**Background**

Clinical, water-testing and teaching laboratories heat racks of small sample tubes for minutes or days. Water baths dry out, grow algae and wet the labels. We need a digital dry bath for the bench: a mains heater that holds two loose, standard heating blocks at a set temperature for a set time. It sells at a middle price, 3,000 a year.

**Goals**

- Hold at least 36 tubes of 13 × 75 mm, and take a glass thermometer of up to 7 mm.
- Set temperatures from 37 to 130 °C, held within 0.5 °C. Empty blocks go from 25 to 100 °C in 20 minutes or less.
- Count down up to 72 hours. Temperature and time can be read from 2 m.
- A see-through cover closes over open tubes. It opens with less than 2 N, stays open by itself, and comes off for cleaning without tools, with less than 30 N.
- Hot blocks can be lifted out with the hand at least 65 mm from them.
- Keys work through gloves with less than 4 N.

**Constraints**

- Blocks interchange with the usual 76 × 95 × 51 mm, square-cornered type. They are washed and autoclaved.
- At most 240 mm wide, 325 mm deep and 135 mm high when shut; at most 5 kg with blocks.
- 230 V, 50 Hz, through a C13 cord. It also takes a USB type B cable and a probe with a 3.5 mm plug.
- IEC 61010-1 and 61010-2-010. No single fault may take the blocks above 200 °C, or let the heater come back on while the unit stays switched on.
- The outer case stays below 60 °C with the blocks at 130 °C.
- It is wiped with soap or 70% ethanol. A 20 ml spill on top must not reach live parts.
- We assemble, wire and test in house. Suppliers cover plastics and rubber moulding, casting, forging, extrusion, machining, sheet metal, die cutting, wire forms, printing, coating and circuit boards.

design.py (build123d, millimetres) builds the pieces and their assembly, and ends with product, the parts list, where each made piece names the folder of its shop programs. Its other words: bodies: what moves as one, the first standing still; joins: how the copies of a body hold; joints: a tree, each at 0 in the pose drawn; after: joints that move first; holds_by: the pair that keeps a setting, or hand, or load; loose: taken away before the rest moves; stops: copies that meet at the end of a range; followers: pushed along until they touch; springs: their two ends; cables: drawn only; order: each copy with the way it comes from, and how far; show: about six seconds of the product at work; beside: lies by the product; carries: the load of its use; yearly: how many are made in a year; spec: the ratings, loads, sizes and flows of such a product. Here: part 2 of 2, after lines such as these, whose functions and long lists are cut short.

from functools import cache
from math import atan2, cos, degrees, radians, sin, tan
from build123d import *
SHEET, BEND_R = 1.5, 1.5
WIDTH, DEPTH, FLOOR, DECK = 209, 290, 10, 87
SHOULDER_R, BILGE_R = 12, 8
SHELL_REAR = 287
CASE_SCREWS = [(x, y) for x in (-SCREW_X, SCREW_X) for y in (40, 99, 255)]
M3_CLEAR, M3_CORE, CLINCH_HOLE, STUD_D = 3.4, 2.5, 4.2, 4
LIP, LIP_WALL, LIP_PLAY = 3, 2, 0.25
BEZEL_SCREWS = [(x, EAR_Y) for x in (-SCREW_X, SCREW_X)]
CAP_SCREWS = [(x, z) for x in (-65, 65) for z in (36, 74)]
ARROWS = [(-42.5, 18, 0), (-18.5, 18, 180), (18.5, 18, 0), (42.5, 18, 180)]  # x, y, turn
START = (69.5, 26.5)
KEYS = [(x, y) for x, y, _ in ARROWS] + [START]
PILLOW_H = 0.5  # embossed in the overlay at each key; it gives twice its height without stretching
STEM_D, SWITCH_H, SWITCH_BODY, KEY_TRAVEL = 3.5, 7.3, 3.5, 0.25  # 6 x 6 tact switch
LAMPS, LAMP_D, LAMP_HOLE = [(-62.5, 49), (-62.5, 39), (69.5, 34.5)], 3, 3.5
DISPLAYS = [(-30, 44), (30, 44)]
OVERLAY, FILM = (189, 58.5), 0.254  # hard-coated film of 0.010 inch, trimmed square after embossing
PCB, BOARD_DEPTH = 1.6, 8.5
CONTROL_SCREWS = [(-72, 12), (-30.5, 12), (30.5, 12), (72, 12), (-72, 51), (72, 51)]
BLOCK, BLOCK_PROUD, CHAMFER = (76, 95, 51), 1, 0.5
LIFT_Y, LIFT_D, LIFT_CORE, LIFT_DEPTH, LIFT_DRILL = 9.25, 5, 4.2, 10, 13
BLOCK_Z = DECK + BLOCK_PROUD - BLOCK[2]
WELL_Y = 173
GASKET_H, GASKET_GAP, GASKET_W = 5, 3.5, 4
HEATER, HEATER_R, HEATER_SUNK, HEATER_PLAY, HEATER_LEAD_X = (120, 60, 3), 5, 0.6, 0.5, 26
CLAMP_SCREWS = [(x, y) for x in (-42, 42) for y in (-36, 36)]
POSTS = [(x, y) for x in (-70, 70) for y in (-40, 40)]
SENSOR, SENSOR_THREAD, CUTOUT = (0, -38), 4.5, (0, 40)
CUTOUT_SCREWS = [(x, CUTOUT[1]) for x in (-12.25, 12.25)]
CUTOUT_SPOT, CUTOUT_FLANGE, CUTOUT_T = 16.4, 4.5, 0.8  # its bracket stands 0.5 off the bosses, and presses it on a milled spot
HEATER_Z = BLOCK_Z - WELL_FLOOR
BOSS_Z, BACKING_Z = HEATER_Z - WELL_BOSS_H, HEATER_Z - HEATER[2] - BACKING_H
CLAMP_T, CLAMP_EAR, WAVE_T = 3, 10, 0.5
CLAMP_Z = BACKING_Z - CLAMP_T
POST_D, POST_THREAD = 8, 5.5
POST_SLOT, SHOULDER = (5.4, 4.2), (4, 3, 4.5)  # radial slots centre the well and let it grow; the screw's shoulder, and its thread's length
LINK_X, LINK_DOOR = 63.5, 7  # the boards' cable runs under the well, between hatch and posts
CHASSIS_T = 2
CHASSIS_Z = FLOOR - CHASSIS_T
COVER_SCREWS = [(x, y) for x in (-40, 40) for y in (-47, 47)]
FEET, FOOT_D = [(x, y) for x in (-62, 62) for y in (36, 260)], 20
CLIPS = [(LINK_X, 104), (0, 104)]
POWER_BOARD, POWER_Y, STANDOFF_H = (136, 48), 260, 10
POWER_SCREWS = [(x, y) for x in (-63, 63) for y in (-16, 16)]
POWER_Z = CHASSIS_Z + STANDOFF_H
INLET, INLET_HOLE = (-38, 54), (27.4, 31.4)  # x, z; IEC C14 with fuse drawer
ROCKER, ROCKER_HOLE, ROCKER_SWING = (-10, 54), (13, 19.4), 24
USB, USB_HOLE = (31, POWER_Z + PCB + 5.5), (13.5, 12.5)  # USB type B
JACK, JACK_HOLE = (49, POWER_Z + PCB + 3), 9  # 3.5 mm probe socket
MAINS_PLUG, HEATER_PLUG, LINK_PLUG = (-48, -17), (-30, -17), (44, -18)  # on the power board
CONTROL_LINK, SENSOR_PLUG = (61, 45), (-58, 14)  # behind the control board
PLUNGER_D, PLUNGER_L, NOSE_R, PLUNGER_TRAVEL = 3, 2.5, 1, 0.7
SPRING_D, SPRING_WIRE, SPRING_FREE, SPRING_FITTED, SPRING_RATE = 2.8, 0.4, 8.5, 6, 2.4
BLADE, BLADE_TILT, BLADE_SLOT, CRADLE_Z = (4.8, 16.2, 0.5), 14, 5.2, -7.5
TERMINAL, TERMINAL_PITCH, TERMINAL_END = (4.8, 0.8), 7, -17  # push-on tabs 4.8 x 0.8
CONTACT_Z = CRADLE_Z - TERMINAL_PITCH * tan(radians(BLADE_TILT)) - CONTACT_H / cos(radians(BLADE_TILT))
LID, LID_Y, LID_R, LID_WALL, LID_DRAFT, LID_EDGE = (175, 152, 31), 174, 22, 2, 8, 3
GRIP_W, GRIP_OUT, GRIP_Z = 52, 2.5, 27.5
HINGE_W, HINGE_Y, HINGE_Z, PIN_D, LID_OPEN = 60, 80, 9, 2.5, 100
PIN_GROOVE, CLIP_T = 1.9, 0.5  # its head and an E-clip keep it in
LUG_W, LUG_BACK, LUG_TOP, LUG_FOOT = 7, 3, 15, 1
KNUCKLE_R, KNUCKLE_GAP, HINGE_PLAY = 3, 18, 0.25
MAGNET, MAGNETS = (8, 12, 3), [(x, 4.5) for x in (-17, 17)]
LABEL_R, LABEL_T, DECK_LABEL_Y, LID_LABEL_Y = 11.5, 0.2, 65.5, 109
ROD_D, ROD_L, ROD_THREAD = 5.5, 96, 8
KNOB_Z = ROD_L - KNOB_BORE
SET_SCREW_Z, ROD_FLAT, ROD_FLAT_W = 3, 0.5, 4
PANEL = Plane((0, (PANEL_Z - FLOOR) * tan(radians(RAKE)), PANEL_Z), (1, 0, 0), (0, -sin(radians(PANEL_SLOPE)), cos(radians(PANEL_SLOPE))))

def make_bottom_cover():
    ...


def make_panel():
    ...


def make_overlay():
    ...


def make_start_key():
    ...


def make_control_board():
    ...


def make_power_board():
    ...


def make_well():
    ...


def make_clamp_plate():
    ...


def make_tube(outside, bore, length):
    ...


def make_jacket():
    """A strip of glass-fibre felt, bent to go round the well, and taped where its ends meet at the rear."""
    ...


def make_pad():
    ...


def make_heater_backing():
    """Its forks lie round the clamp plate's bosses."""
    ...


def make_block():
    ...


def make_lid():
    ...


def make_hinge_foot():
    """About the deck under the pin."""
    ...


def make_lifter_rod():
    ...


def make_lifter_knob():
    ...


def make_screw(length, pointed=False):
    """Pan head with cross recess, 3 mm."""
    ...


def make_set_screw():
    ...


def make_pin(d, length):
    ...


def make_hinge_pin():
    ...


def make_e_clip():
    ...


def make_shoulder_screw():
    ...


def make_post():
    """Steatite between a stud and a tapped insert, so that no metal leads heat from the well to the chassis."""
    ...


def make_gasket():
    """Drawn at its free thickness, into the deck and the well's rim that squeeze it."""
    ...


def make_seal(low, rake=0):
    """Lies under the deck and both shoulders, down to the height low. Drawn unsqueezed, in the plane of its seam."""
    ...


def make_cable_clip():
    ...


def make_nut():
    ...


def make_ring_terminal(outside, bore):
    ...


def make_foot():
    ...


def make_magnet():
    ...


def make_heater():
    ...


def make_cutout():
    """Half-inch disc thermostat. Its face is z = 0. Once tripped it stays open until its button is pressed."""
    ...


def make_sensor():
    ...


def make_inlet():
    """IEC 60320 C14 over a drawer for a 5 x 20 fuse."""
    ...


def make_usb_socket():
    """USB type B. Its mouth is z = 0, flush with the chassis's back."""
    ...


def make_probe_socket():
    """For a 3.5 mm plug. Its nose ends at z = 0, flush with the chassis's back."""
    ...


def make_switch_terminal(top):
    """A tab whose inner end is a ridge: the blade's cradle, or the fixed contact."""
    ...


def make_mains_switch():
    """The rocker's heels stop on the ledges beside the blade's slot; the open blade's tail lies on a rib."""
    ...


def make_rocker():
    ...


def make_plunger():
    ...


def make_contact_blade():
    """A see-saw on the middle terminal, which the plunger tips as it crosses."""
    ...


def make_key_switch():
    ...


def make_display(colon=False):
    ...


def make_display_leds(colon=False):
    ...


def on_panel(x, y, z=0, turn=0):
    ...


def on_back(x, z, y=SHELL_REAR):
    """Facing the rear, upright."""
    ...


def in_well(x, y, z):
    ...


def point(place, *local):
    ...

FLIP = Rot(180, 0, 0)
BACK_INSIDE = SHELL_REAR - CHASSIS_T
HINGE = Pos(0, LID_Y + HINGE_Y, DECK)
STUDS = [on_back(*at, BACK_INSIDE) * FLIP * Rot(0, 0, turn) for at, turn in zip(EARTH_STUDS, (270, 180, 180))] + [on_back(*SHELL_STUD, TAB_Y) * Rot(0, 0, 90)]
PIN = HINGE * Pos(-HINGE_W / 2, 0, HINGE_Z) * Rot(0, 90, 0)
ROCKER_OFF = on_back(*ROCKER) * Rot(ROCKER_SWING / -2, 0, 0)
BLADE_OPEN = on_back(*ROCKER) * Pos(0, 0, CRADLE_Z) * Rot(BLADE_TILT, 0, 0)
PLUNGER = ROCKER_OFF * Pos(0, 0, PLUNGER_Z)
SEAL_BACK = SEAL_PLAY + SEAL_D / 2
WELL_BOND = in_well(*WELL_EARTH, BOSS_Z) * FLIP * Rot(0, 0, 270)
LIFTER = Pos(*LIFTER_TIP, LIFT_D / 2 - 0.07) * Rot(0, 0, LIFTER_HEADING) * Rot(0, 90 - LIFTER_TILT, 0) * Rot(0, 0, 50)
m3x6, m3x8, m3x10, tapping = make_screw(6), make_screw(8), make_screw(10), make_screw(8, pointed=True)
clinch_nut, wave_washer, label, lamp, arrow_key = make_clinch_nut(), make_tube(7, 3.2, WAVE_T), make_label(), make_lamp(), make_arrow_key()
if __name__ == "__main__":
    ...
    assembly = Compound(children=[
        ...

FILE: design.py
        Pos(0, SHELL_REAR - LIP - SEAL_BACK, FLOOR + BILGE_R) * Rot(90, 0, 0) * make_seal(FLOOR + BILGE_R),  # Rear seal-1
        in_well(0, 0, CHASSIS_Z - SHEET) * make_bottom_cover(),  # Bottom cover-1
        in_well(0, 0, CHASSIS_Z) * make_pad(),  # Insulation pad-1
        in_well(0, 0, FLOOR) * make_jacket(),  # Insulation jacket-1
        in_well(0, 0, BLOCK_Z) * make_well(),  # Well-1
        in_well(0, 0, DECK - SHEET - GASKET_GAP / 2) * make_gasket(),  # Gasket-1
        in_well(0, 0, HEATER_Z) * make_heater(),  # Heater-1
        in_well(0, 0, BACKING_Z) * make_heater_backing(),  # Heater backing-1
        in_well(0, 0, CLAMP_Z) * make_clamp_plate(),  # Clamp plate-1
        in_well(*CUTOUT, HEATER_Z) * make_cutout(),  # Thermal cut-out-1
        in_well(*SENSOR, BOSS_Z) * FLIP * make_sensor(),  # Sensor-1
        *[in_well(*at, BOSS_Z) * make_post() for at in POSTS],  # Post
        *[in_well(x * BLOCK[0] / 2, 0, DECK + BLOCK_PROUD) * make_block() for x in (-1, 1)],  # Block
        Pos(0, LID_Y, DECK) * make_lid(),  # Lid-1
        HINGE * make_hinge_foot(),  # Hinge foot-1
        PIN * make_hinge_pin(),  # Hinge pin-1
        PIN * Pos(0, 0, HINGE_W + HINGE_PLAY) * make_e_clip(),  # E-clip-1
        *[HINGE * Pos(at) * make_magnet() for at in MAGNETS],  # Magnet
        Pos(0, DECK_LABEL_Y, DECK) * label,  # Warning label-1
        Pos(0, LID_LABEL_Y, DECK + LID[2]) * label,  # Warning label-2
        on_panel(0, 0) * make_panel(),  # Panel-1
        on_panel(0, 0) * make_overlay(),  # Overlay-1
        on_panel(0, 0, -BOARD_DEPTH - PCB) * make_control_board(),  # Control board-1
        *[on_panel(x, y, 0, turn) * arrow_key for x, y, turn in ARROWS],  # Arrow key
        on_panel(*START) * make_start_key(),  # Start key-1
        *[on_panel(*at, -BOARD_DEPTH) * make_key_switch() for at in KEYS],  # Key switch
        *[on_panel(*at, SWITCH_BODY - 1 - BOARD_DEPTH) * make_pin(STEM_D, SWITCH_H - SWITCH_BODY + 1) for at in KEYS],  # Switch stem
        on_panel(*DISPLAYS[0], -BOARD_DEPTH) * make_display(),  # Display-1
        on_panel(*DISPLAYS[0], -BOARD_DEPTH) * make_display_leds(),  # Display LEDs-1
        on_panel(*DISPLAYS[1], -BOARD_DEPTH) * make_display(colon=True),  # Timer display-1
        on_panel(*DISPLAYS[1], -BOARD_DEPTH) * make_display_leds(colon=True),  # Timer display LEDs-1
        on_panel(*LAMPS[0], -BOARD_DEPTH) * lamp,  # Timer LED-1
        *[on_panel(*at, -BOARD_DEPTH) * lamp for at in LAMPS[1:]],  # Red LED
        Pos(0, POWER_Y, POWER_Z) * make_power_board(),  # Power board-1
        on_back(*USB) * make_usb_socket(),  # USB socket-1
        on_back(*JACK) * make_probe_socket(),  # Probe socket-1
        on_back(*INLET) * make_inlet(),  # Mains inlet-1
        on_back(*ROCKER) * make_mains_switch(),  # Mains switch-1
        ROCKER_OFF * make_rocker(),  # Rocker-1
        PLUNGER * make_plunger(),  # Rocker plunger-1
        PLUNGER * make_tube(SPRING_D, SPRING_D - 2 * SPRING_WIRE, SPRING_FITTED),  # Rocker spring-1
        BLADE_OPEN * make_contact_blade(),  # Contact blade-1
        on_back(*ROCKER) * make_switch_terminal(CRADLE_Z),  # Cradle terminal-1
        on_back(*ROCKER) * Pos(0, TERMINAL_PITCH) * make_switch_terminal(CONTACT_Z),  # Contact terminal-1
        *[at * Pos(0, 0, -t) * make_pin(STUD_D, 10) for at, t in zip(STUDS, [CHASSIS_T] * 3 + [SHEET])],  # Earth stud
        *[at * make_ring_terminal(8, 4.3) for at in STUDS],  # Ring terminal
        *[at * Pos(0, 0, 0.8) * make_tube(8, 4.3, 0.5) for at in STUDS],  # Lock washer
        *[at * Pos(0, 0, 1.3) * make_nut() for at in STUDS],  # Earth nut
        WELL_BOND * make_ring_terminal(6, 3.2),  # Well ring terminal-1
        WELL_BOND * Pos(0, 0, 0.8) * make_tube(6, 3.2, 0.4),  # Well lock washer-1
        WELL_BOND * Pos(0, 0, 1.2) * m3x6,  # Well earth screw-1
        *[Pos(*at, CHASSIS_Z) * make_foot() for at in FEET],  # Foot
        *[Pos(*at, FLOOR) * make_cable_clip() for at in CLIPS],  # Cable clip
        *[Pos(x, POWER_Y + y, CHASSIS_Z) * make_tube(CLINCH_HOLE, 3, STANDOFF_H) for x, y in POWER_SCREWS],  # Standoff
        *[Pos(*at, FLOOR + SHEET) * clinch_nut for at in CASE_SCREWS],  # Shell nut
        *[in_well(*at, FLOOR) * clinch_nut for at in COVER_SCREWS],  # Cover nut
        *[on_back(*at, BACK_INSIDE) * FLIP * clinch_nut for at in CAP_SCREWS],  # Cap nut
        *[Pos(*at, CHASSIS_Z) * FLIP * m3x6 for at in CASE_SCREWS],  # Case screw
        *[in_well(*at, CHASSIS_Z - SHEET) * FLIP * m3x6 for at in COVER_SCREWS],  # Cover screw
        *[on_back(*at, DEPTH) * m3x8 for at in CAP_SCREWS],  # Cap screw
        *[Pos(x, POWER_Y + y, POWER_Z + PCB) * m3x6 for x, y in POWER_SCREWS],  # Power board screw
        *[in_well(*at, CLAMP_Z) * FLIP * wave_washer for at in CLAMP_SCREWS],  # Clamp washer
        *[in_well(*at, CLAMP_Z - WAVE_T) * FLIP * m3x10 for at in CLAMP_SCREWS],  # Clamp screw
        *[in_well(*at, HEATER_Z - CUTOUT_FLANGE - CUTOUT_T) * FLIP * wave_washer for at in CUTOUT_SCREWS],  # Cut-out washer
        *[in_well(*at, HEATER_Z - CUTOUT_FLANGE - CUTOUT_T - WAVE_T) * FLIP * m3x6 for at in CUTOUT_SCREWS],  # Cut-out screw
        *[in_well(*at, CHASSIS_Z) * FLIP * make_tube(9, 4.3, SHOULDER[1] - CHASSIS_T) for at in POSTS],  # Post washer
        *[in_well(*at, FLOOR - SHOULDER[1]) * FLIP * make_shoulder_screw() for at in POSTS],  # Post screw
        *[on_panel(*at, -BOARD_DEPTH - PCB) * FLIP * tapping for at in CONTROL_SCREWS],  # Control board screw
        *[Pos(*at, CHASSIS_Z) * FLIP * make_screw(12, pointed=True) for at in BEZEL_SCREWS],  # Bezel screw
        LIFTER * make_lifter_rod(),  # Lifter rod-1
        LIFTER * Pos(0, 0, KNOB_Z) * make_lifter_knob(),  # Lifter knob-1
        LIFTER * Pos(ROD_D / 2 - ROD_FLAT + 4, 0, KNOB_Z + SET_SCREW_Z) * Rot(0, 90, 0) * make_set_screw(),  # Set screw-1
    ])


def copies(name, count):
    return [f"{name}-{i + 1}" for i in range(count)]


def made(name, material, finish, **more):
    return {name: {"folder": name.lower().replace(" ", "_"), "material": material, "finish": finish, **more}}


def put(names, way, travel=30):
    return {"put": names if isinstance(names, list) else [names], "from": list(way), "travel": travel}


def wire(colour, *points, d=2):
    return {"d": d, "finish": f"{colour} plastic", "through": [["case", list(at), list(way)] for at, way in points]}


def on_power_board(at, dx=0):
    return at[0] + dx, POWER_Y + at[1], POWER_Z + PCB


def behind_control_board(at, dx=0):
    return point(on_panel(*at, -BOARD_DEPTH - PCB), dx, 0, 0)


UP, DOWN, FRONT, REAR, LEFT, RIGHT = (0, 0, 1), (0, 0, -1), (0, -1, 0), (0, 1, 0), (-1, 0, 0), (1, 0, 0)
OUT, IN = [round(v, 5) for v in PANEL.z_dir], [round(-v, 5) for v in PANEL.z_dir]
KEY_CAPS = copies("Arrow key", 4) + ["Start key-1"]
DISPLAY_PARTS = ["Display-1", "Display LEDs-1", "Timer display-1", "Timer display LEDs-1"]
KEY_NAMES = ["temperature up", "temperature down", "time up", "time down", "start"]
PIN_AT = point(HINGE, 0, 0, HINGE_Z)
LID_GRIP = [0, LID_Y - LID[1] / 2 - GRIP_OUT + 1, DECK + GRIP_Z]
TACT = "tact switch 6 x 6 x 7.3, 1.6 N, 12 V 50 mA"
ROCKER_UNIT = f"rocker switch 250 V 6 A, 4 N, snap-in 19 x 13, with compression spring {SPRING_WIRE} x {SPRING_D}, free length {SPRING_FREE}, {SPRING_RATE} N/mm"
ROCKER_PARTS = ["Mains switch-1", "Rocker-1", "Rocker plunger-1", "Rocker spring-1", "Contact blade-1", "Cradle terminal-1", "Contact terminal-1"]
DISPLAY_UNIT = "LED display, green, four digits of 14.2 mm, common cathode"
TIMER_UNIT = "LED clock display, green, four digits of 14.2 mm with colon, common cathode"
SPONGE, FELT = {"material": "silicone foam", "finish": "grey rubber"}, "glass-fibre needle felt, 550 C"
black, grey = "#202126 plastic", "#6b7276 paint"
LIVE_TAB, NEUTRAL_TAB, EARTH_TAB = [point(on_back(*INLET), x, y, -27) for x, y in ((-7, 3.5), (7, 3.5), (0, 7.5))]
SWITCH_TABS = [point(on_back(*ROCKER), 0, y, TERMINAL_END) for y in (TERMINAL_PITCH, 0)]
LUGS = [point(at, 13, 0, 1.5) for at in STUDS + [WELL_BOND]]
CUTOUT_TABS = [point(in_well(*CUTOUT, HEATER_Z), x, 8.5, -10.4) for x in (-4.5, 4.5)]
HEATER_LEADS = [point(in_well(x, HEATER[1] / 2 + 4, HEATER_Z), 0, 0, -1.8) for x in (-HEATER_LEAD_X, HEATER_LEAD_X)]

product = {
    "name": "Dual-block digital dry bath",
    "yearly": 3000,
    "pieces": {
        **made("Shell", "steel DC01", grey),
        **made("Chassis", "galvanised steel DX51D", "zinc steel"),
        **made("Bottom cover", "galvanised steel DX51D", "zinc steel"),
        **made("Clamp plate", "galvanised steel DX51D", "zinc steel"),
        **made("Bezel", "PC-ABS V0", black),
        **made("Panel", "PC-ABS V0", "#303238 plastic"),
        **made("Rear cap", "PC-ABS V0", black),
        **made("Overlay", "PC", "clear", flexible=True),
        **made("Arrow key", "PP", "white plastic"),
        **made("Start key", "PP", "#3a3b40 plastic"),
        **made("Control board", "FR4", "green"),
        **made("Power board", "FR4", "green"),
        **made("Well", "aluminium A380", "dark grey paint"),
        **made("Insulation jacket", "felt", "white", grade=FELT),  # glass-fibre felt
        **made("Insulation pad", "felt", "white", grade=FELT),  # glass-fibre felt
        **made("Heater backing", "mica sheet", "#b8b0a0 plastic"),
        **made("Block", "aluminium 6061-T6", "aluminium"),
        **made("Lid", "PC", "clear"),
        **made("Hinge foot", "PC", "clear"),
        **made("Warning label", "polyester film", "#f0a81c plastic"),
        **made("Lifter rod", "stainless steel 303", "stainless steel"),
        **made("Lifter knob", "aluminium 6061-T6", "black"),
        "Heater": {"bought": "mica plate heater 230 V 220 W, 120 x 60 x 3", "material": "stainless steel", "finish": "stainless steel", "grams": 85},
        "Thermal cut-out": {"bought": "bimetal thermal cut-out 180 C, 250 V 10 A, manual reset, ceramic", "material": "ceramic", "finish": "white ceramic", "grams": 7},
        "Post": {"bought": "steatite standoff 8 x 18, M3 male-female", "material": "ceramic steatite", "finish": "white ceramic", "grams": 3,
                 "threads": [{"male": male, "d": 3, "pitch": 0.5, "from": [0, 0, z], "to": [0, 0, z + POST_THREAD]} for male, z in ((True, 0), (False, FLOOR - BOSS_Z))]},
        "Post screw": {"bought": "shoulder screw DIN 923 M3 x 3", "material": "stainless steel 304", "finish": "stainless steel", "grams": 1,
                       "threads": [{"male": True, "d": 3, "pitch": 0.5, "from": [0, 0, -SHOULDER[1]], "to": [0, 0, -SHOULDER[1] - SHOULDER[2]]}]},
        "Gasket": {"bought": "soft closed-cell silicone sponge strip 4 x 5, 200 C, joined to a ring", **SPONGE, "grams": 3},
        "Front seal": {"bought": "soft closed-cell silicone sponge cord 3, 225 long", **SPONGE, "grams": 0.5},
        "Rear seal": {"bought": "soft closed-cell silicone sponge cord 3, 330 long", **SPONGE, "grams": 0.7},
        "Cable clip": {"bought": "self-adhesive cable clip 14 x 12", "material": "PA6", "finish": "white plastic", "grams": 0.4},
        "Sensor": {"bought": "Pt1000 temperature sensor, class A, M3 screw-in", "material": "brass", "finish": "brass", "grams": 1.2,
                   "threads": [{"male": True, "d": 3, "pitch": 0.5, "from": [0, 0, 0], "to": [0, 0, -SENSOR_THREAD]}]},
        "Mains inlet": {"bought": "IEC C14 inlet 250 V 10 A, snap-in, with fuse T1.6 A 5 x 20", "material": "PA6", "finish": black, "grams": 15},
        "USB socket": {"bought": "USB type B socket, right-angled, for soldering", "material": "stainless steel", "finish": "stainless steel", "grams": 4},
        "Probe socket": {"bought": "3.5 mm jack socket, right-angled, for soldering", "material": "PA6", "finish": black, "grams": 1},
        "Mains switch": {"bought": ROCKER_UNIT, "material": "PA6", "finish": black, "grams": 3},
        "Rocker": {"bought": ROCKER_UNIT, "material": "PA6", "finish": black, "grams": 1},
        "Rocker plunger": {"bought": ROCKER_UNIT, "material": "PBT-GF30", "finish": "white plastic", "grams": 0.03},
        "Rocker spring": {"bought": ROCKER_UNIT, "material": "spring steel", "finish": "steel", "grams": 0.07},
        **{name: {"bought": ROCKER_UNIT, "material": "brass", "finish": "silver", "grams": 0.3} for name in ("Contact blade", "Cradle terminal", "Contact terminal")},
        "Key switch": {"bought": TACT, "material": "PA6", "finish": black, "grams": 0.3},
        "Switch stem": {"bought": TACT, "material": "PA6", "finish": black, "grams": 0.05},
        "Display": {"bought": DISPLAY_UNIT, "material": "PC", "finish": "#24485c plastic", "grams": 6},
        "Display LEDs": {"bought": DISPLAY_UNIT, "material": "epoxy", "finish": "#30f090 plastic", "grams": 2},
        "Timer display": {"bought": TIMER_UNIT, "material": "PC", "finish": "#24485c plastic", "grams": 6},
        "Timer display LEDs": {"bought": TIMER_UNIT, "material": "epoxy", "finish": "#30f090 plastic", "grams": 2},
        "Timer LED": {"bought": "LED 3 mm green 20 mA on a spacer", "material": "epoxy", "finish": "#a8b8ac plastic", "grams": 0.2},
        "Red LED": {"bought": "LED 3 mm red 20 mA on a spacer", "material": "epoxy", "finish": "#f03030 plastic", "grams": 0.2},
        "Magnet": {"bought": "neodymium block magnet 12 x 8 x 3, N35SH, 150 C", "material": "magnet NdFeB", "finish": "nickel", "grams": 2.2},
        "Hinge pin": {"bought": "clevis pin 2.5 x 62, grooved for an E-clip, stainless", "material": "stainless steel 303", "finish": "stainless steel", "grams": 2.5},
        "E-clip": {"bought": f"DIN6799 {PIN_GROOVE}"},
        "Ring terminal": {"bought": "crimp ring terminal M4", "material": "copper", "finish": "tin", "grams": 0.7},
        "Lock washer": {"bought": "serrated lock washer DIN 6798 A4.3", "material": "spring steel", "finish": "zinc steel", "grams": 0.2},
        "Well ring terminal": {"bought": "crimp ring terminal M3, nickel-plated", "material": "copper", "finish": "nickel", "grams": 0.6},
        "Well lock washer": {"bought": "serrated lock washer DIN 6798 A3.2", "material": "spring steel", "finish": "zinc steel", "grams": 0.06},
        "Earth stud": {"bought": "STUD M4x10"},
        "Earth nut": {"bought": "ISO4032 M4"},
        "Foot": {"bought": f"FOOT {FOOT_D}x{CHASSIS_Z}"},
        "Standoff": {"bought": f"STANDOFF M3x{STANDOFF_H}"},
        "Set screw": {"bought": "ISO4026 M3x4"},  # with threadlocker
        "Cap screw": {"bought": "ISO7045 M3x8"},
        "Clamp screw": {"bought": "ISO7045 M3x10"},  # these and the cut-out's are set to 0.2 N m, with threadlocker for 200 C
        "Post washer": {"bought": "wave spring washer 4.3 x 9 x 0.3, free height 1.8, fitted 1", "material": "stainless spring steel 301", "finish": "stainless steel", "grams": 0.1},
        **{name: {"bought": "DIN137 M3"} for name in ("Clamp washer", "Cut-out washer")},
        **{name: {"bought": "CLINCH M3"} for name in ("Shell nut", "Cover nut", "Cap nut")},
        **{name: {"bought": "ISO7045 M3x6"} for name in ("Case screw", "Cover screw", "Power board screw", "Cut-out screw", "Well earth screw")},
        "Control board screw": {"bought": "TAPPING 3x8"},
        "Bezel screw": {"bought": "TAPPING 3x12"},
    },
    "bodies": {
        "case": ["Shell-1"],
        "hinge foot": ["Hinge foot-1", "Magnet-1", "Magnet-2"],
        "lid": ["Lid-1", "Hinge pin-1", "E-clip-1", "Warning label-2"],
        "left block": ["Block-1"],
        "right block": ["Block-2"],
        "rocker": ["Rocker-1", "Rocker spring-1"],
        "plunger": ["Rocker plunger-1"],
        "blade": ["Contact blade-1"],
        **{name: [cap, stem] for name, cap, stem in zip(KEY_NAMES, KEY_CAPS, copies("Switch stem", 5))},
    },
    "joins": [
        *[[part, "Shell-1", "press"] for part in copies("Shell nut", 6) + ["Earth stud-4"]],
        *[[part, "Chassis-1", "press"] for part in copies("Cover nut", 4) + copies("Cap nut", 4) + copies("Standoff", 4) + copies("Earth stud", 3)],
        *[[part, "Chassis-1", "snap"] for part in ("Mains inlet-1", "Mains switch-1")],
        *[[part, "Chassis-1", "glue"] for part in copies("Foot", 4) + copies("Cable clip", 2)],
        *[[part, "Control board-1", "solder"] for part in copies("Key switch", 5) + DISPLAY_PARTS[::2] + copies("Red LED", 2) + ["Timer LED-1"]],
        *[[cap, stem, "press"] for cap, stem in zip(KEY_CAPS, copies("Switch stem", 5))],
        *[[part, "Power board-1", "solder"] for part in ("USB socket-1", "Probe socket-1")],
        ["Panel-1", "Bezel-1", "glue"],  # acrylic adhesive all round the ledge, onto which keys and board press it
        ["Overlay-1", "Panel-1", "glue"],
        ["Front seal-1", "Bezel-1", "glue"], ["Rear seal-1", "Rear cap-1", "glue"],  # silicone adhesive
        ["Insulation pad-1", "Bottom cover-1", "glue"],
        ["Warning label-1", "Shell-1", "glue"], ["Warning label-2", "Lid-1", "glue"],
        *[[magnet, "Hinge foot-1", "glue"] for magnet in copies("Magnet", 2)],
        ["E-clip-1", "Hinge pin-1", "snap"],
    ],
    "joints": [
        {"name": "pull off", "type": "slide", "on": "case", "moves": "hinge foot", "at": point(HINGE, 0, 0, 0), "axis": UP, "range": [0, 40], "loose": True, "holds_by": ["Magnet-1", "Shell-1"]},
        # its weight keeps the lid shut, and past 79 degrees open; forced past its stop with 4 N, it lifts the magnets and breaks nothing
        {"name": "lid", "type": "hinge", "on": "hinge foot", "moves": "lid", "at": PIN_AT, "axis": LEFT, "range": [0, LID_OPEN], "holds_by": "hand"},
        *[{"name": name, "type": "slide", "on": "case", "moves": name, "at": [x * BLOCK[0] / 2, WELL_Y, BLOCK_Z], "axis": UP, "range": [0, 60], "loose": True, "after": {"lid": LID_OPEN}}
          for name, x in (("left block", -1), ("right block", 1))],
        {"name": "rocker", "type": "hinge", "on": "case", "moves": "rocker", "at": point(on_back(*ROCKER), 0, 0, 0), "axis": LEFT, "range": [0, ROCKER_SWING], "holds_by": ["Rocker plunger-1", "Contact blade-1"]},
        {"name": "plunger", "type": "slide", "on": "rocker", "moves": "plunger", "at": point(PLUNGER, 0, 0, 0), "axis": list(Plane(PLUNGER).z_dir), "range": [0, PLUNGER_TRAVEL]},
        {"name": "blade", "type": "hinge", "on": "case", "moves": "blade", "at": point(BLADE_OPEN, 0, 0, 0), "axis": RIGHT, "range": [0, 2 * BLADE_TILT]},
        *[{"name": name, "type": "slide", "on": "case", "moves": name, "at": point(on_panel(*at), 0, 0, 0), "axis": IN, "range": [0, KEY_TRAVEL]} for name, at in zip(KEY_NAMES, KEYS)],
    ],
    "followers": [  # the one spring drives both: the plunger out, and the blade over once the nose has crossed its cradle
        {"joint": "plunger", "between": ["Rocker plunger-1", "Contact blade-1"], "toward": -1},
        {"joint": "blade", "between": ["Contact blade-1", "Rocker plunger-1"], "toward": 1},
    ],
    "springs": [{"copy": "Rocker spring-1", "from": ["plunger", point(PLUNGER, 0, 0, 0)], "to": ["rocker", point(PLUNGER, 0, 0, SPRING_FITTED)]}],
    "stops": [
        {"joint": "lid", "at": 0, "between": ["Lid-1", "Shell-1"]},
        {"joint": "lid", "at": LID_OPEN, "between": ["Lid-1", "Hinge foot-1"]},
        *[{"joint": "rocker", "at": at, "between": ["Rocker-1", "Mains switch-1"]} for at in (0, ROCKER_SWING)],
        {"joint": "blade", "at": 0, "between": ["Contact blade-1", "Mains switch-1"]},
        {"joint": "blade", "at": 2 * BLADE_TILT, "between": ["Contact blade-1", "Contact terminal-1"]},
        *[{"joint": name, "at": KEY_TRAVEL, "between": [f"Switch stem-{i + 1}", f"Key switch-{i + 1}"]} for i, name in enumerate(KEY_NAMES)],
    ],
    "cables": [  # silicone-insulated at the well; plugs and sleeved push-on tabs are left off
        wire("brown", (LIVE_TAB, FRONT), ((-20, 252, 57.5), RIGHT), (SWITCH_TABS[0], REAR)),
        wire("brown", (SWITCH_TABS[1], FRONT), ((-30, 250, 48), LEFT), (on_power_board(MAINS_PLUG, -4), DOWN)),
        wire("blue", (NEUTRAL_TAB, FRONT), ((-44, 244, 40), DOWN), (on_power_board(MAINS_PLUG, 4), DOWN)),
        wire("#9cc020", (EARTH_TAB, FRONT), ((-20, 255, 76), RIGHT), ((4, 274, 80), RIGHT), (LUGS[0], DOWN)),
        wire("#9cc020", (LUGS[1], RIGHT), ((50, 278, 46), RIGHT), ((72, 274, 54), RIGHT), (LUGS[3], DOWN)),
        wire("#9cc020", (LUGS[4], REAR), ((50, 196, 21.5), LEFT), ((33, 211, 20), REAR), ((20, 223, 14), LEFT), ((9, 229, 15), REAR), ((14, 234, 30), UP), ((52, 268, 74), REAR), (LUGS[2], LEFT)),
        wire("white", (on_power_board(HEATER_PLUG, 4), UP), ((-18, 241, 38), RIGHT), ((-6, 232, 23), FRONT), (CUTOUT_TABS[0], FRONT)),
        wire("white", (CUTOUT_TABS[1], DOWN), ((16, 220, 19), RIGHT), (HEATER_LEADS[1], FRONT)),
        wire("white", (HEATER_LEADS[0], REAR), ((-18, 219, 20), RIGHT), ((-10, 230, 20), REAR), ((-24, 236, 36), LEFT), (on_power_board(HEATER_PLUG, -4), DOWN)),
        *[wire("white", ((x, WELL_Y + SENSOR[1], BOSS_Z - 5), DOWN), ((x, CLIPS[1][1], 13), FRONT), ((-30 + x, 55, 14), LEFT), ((-60 + x, 75, 20), UP), (behind_control_board(SENSOR_PLUG, x), OUT), d=1) for x in (-1.25, 1.25)],
        wire("grey", (on_power_board(LINK_PLUG), UP), ((54, 242, 44), RIGHT), ((LINK_X, 231, 24), FRONT), ((LINK_X, 205, 13), FRONT), ((*CLIPS[0], 13), FRONT),
             ((45, 65, 14), LEFT), ((35, 90, 30), UP), (behind_control_board(CONTROL_LINK), OUT), d=4),
    ],
    "order": [
        {"put": ["Chassis-1"]},
        put(copies("Cover nut", 4), UP), put(copies("Standoff", 4), DOWN), put(copies("Cap nut", 4), FRONT), put(copies("Earth stud", 3), REAR),
        {"group": "power", "steps": [{"put": ["Power board-1"]}, put(["USB socket-1", "Probe socket-1"], UP)]},
        put("@power", FRONT, 60), put(copies("Power board screw", 4), UP),
        put("Mains inlet-1", REAR, 40), put(ROCKER_PARTS, REAR),
        put(copies("Cable clip", 2), UP),
        {"group": "heated well", "steps": [
            {"put": ["Well-1"]}, put("Heater-1", DOWN), put("Heater backing-1", DOWN), put("Clamp plate-1", DOWN), put(copies("Clamp washer", 4), DOWN), put(copies("Clamp screw", 4), DOWN),
            put("Thermal cut-out-1", DOWN), put(copies("Cut-out washer", 2), DOWN), put(copies("Cut-out screw", 2), DOWN), put("Sensor-1", DOWN),
            put("Well ring terminal-1", DOWN), put("Well lock washer-1", DOWN), put("Well earth screw-1", DOWN),
            put(copies("Post", 4), DOWN), put("Insulation jacket-1", DOWN, 80)]},
        put("@heated well", UP, 80), put(copies("Post washer", 4), DOWN), put(copies("Post screw", 4), DOWN), put("Gasket-1", UP),
        put(copies("Ring terminal", 3), FRONT), put(copies("Lock washer", 3), FRONT), put(copies("Earth nut", 3), FRONT),
        # all wires now lie on the chassis, inside the flanges' path; the shell comes down with both ends open
        {"group": "housing", "steps": [
            {"put": ["Shell-1"]}, put(copies("Shell nut", 6), UP), put("Earth stud-4", FRONT), put("Warning label-1", UP)]},
        put("@housing", UP, 90), put(copies("Case screw", 6), DOWN),
        put("Ring terminal-4", REAR), put("Lock washer-4", REAR), put("Earth nut-4", REAR),
        {"group": "controls", "steps": [
            {"put": ["Control board-1"]},
            put(copies("Key switch", 5) + copies("Switch stem", 5), OUT), put(DISPLAY_PARTS, OUT),
            put(copies("Red LED", 2) + ["Timer LED-1"], OUT)]},
        {"group": "front", "steps": [
            {"put": ["Bezel-1"]}, put("Panel-1", OUT), put("@controls", IN, 60), put(copies("Control board screw", 6), IN, 60),
            put(KEY_CAPS, OUT), put("Overlay-1", OUT), put("Front seal-1", UP)]},
        put("@front", FRONT, 80), put(copies("Bezel screw", 2), DOWN),  # plugged to its two cables just before it goes home
        {"group": "rear", "steps": [{"put": ["Rear cap-1"]}, put("Rear seal-1", UP, 80)]},
        put("@rear", REAR), put(copies("Cap screw", 4), REAR),
        {"group": "hatch", "steps": [{"put": ["Bottom cover-1"]}, put("Insulation pad-1", UP)]},
        put("@hatch", DOWN), put(copies("Cover screw", 4), DOWN), put(copies("Foot", 4), DOWN),
        put("Block-1", UP, 60), put("Block-2", UP, 60),
        {"group": "hinged lid", "steps": [
            {"put": ["Hinge foot-1"]}, put(copies("Magnet", 2), DOWN), put("Lid-1", UP, 40), put("Hinge pin-1", LEFT, 70), put("E-clip-1", UP), put("Warning label-2", UP)]},
        put("@hinged lid", UP, 40),
        {"group": "lifter", "steps": [
            {"put": ["Lifter rod-1"]}, put("Lifter knob-1", Plane(LIFTER).z_dir), put("Set screw-1", Plane(LIFTER).x_dir)]},
        put("@lifter", UP),
    ],
    "carries": [{"on": ["Block-1", "Block-2"], "newtons": 30}],
    "spec": {
        "size": [None, None, 118], "volts": 230, "watts": 220, "hot": {"Heater-1": 180}, "range_c": [25, 150],
        "mates": [["Block-1", "heat block"], ["Block-1", "13x75 hole"], ["Well-1", "block bay"]],
        "meets": ["water", "ethanol"],
        "acts": [
            {"act": "rocker switch on", "joint": "rocker", "from": 0, "to": ROCKER_SWING, "grip": "Rocker-1", "at": point(ROCKER_OFF, 0, -6, 4), "hold": "Shell-1",
             "by": ["Rocker spring-1", ["Rocker plunger-1", "Contact blade-1"]], "curve": [[0, 3.7], [8.5, 2.8], [13.5, 0], [15.5, -1], [23.5, -1.7], [24, 2.8]], "source": "worked"},
            {"act": "open lid", "joint": "lid", "from": 0, "to": LID_OPEN, "grip": "Lid-1", "at": LID_GRIP, "hold": "Shell-1",
             "by": ["weight", ["Hinge pin-1", "Hinge foot-1"]], "curve": [[0, 0.52], [30, 0.4], [60, 0.18], [79, 0], [100, -0.19]], "source": "worked"},
            {"act": "screw lifter into block", "mate": "M5 lifter", "from": 0, "to": 2880, "hold": "Block-1",
             "by": ["thread friction", "the rod's shoulder on the block"], "curve": [[0, 3], [2860, 8], [2880, 150]], "source": "worked"},
            {"act": "lift", "joint": "left block", "from": 0, "to": 60, "grip": "Block-1", "at": [-BLOCK[0] / 2, WELL_Y + LIFT_Y, DECK + BLOCK_PROUD], "hold": "Shell-1",
             "by": ["weight"], "curve": [[0, 6.3], [60, 6.3]], "source": "worked"},
            {"act": "tube from hole", "mate": "13x75", "from": 0, "to": 50, "hold": "Block-1", "by": ["weight"], "curve": [[0, 0.1], [50, 0.1]], "source": "worked"},
            {"act": "close lid", "joint": "lid", "from": LID_OPEN, "to": 0, "grip": "Lid-1", "at": LID_GRIP, "hold": "Shell-1",
             "by": ["weight", ["Hinge pin-1", "Hinge foot-1"]], "curve": [[100, 0.19], [79, 0], [60, -0.18], [30, -0.4], [0, -0.52]], "source": "worked"},
            # the finger presses through the overlay, which gives 0.55 in all
            *[{"act": "key press", "joint": KEY_NAMES[i], "from": 0, "to": KEY_TRAVEL, "grip": KEY_CAPS[i], "at": point(on_panel(*KEYS[i]), 0, 0, PILLOW_H + FILM), "hold": "Shell-1",
               "by": ["snap dome of the bought switch", "Overlay-1"], "curve": [[0, 0.3], [0.12, 2.3], [0.2, 1.9], [0.25, 3]], "source": "worked"} for i in (0, 4)],
            {"act": "pull lid off its magnets", "joint": "pull off", "from": 0, "to": 40, "grip": "Lid-1", "at": point(HINGE, (HINGE_W - LUG_W) / 2, 0, LUG_TOP - 3), "hold": "Shell-1",
             "by": copies("Magnet", 2), "curve": [[0, 25], [1, 9], [3, 2.5], [10, 1.1], [40, 1.1]], "source": "worked"},
        ],
    },
    "beside": ["Lifter rod-1", "Lifter knob-1", "Set screw-1"],
    "show": [
        {"move": {"rocker": ROCKER_SWING}, "seconds": 0.3}, {"light": True, "seconds": 0.4},
        {"move": {"lid": LID_OPEN}, "seconds": 1.2}, {"move": {"left block": 60}, "seconds": 1}, {"move": {"left block": 0}, "seconds": 1},
        {"move": {"lid": 0}, "seconds": 1.2},
        {"move": {"temperature up": KEY_TRAVEL}, "seconds": 0.2}, {"move": {"temperature up": 0}, "seconds": 0.2},
        {"move": {"start": KEY_TRAVEL}, "seconds": 0.2}, {"move": {"start": 0}, "seconds": 0.3},
    ],
}
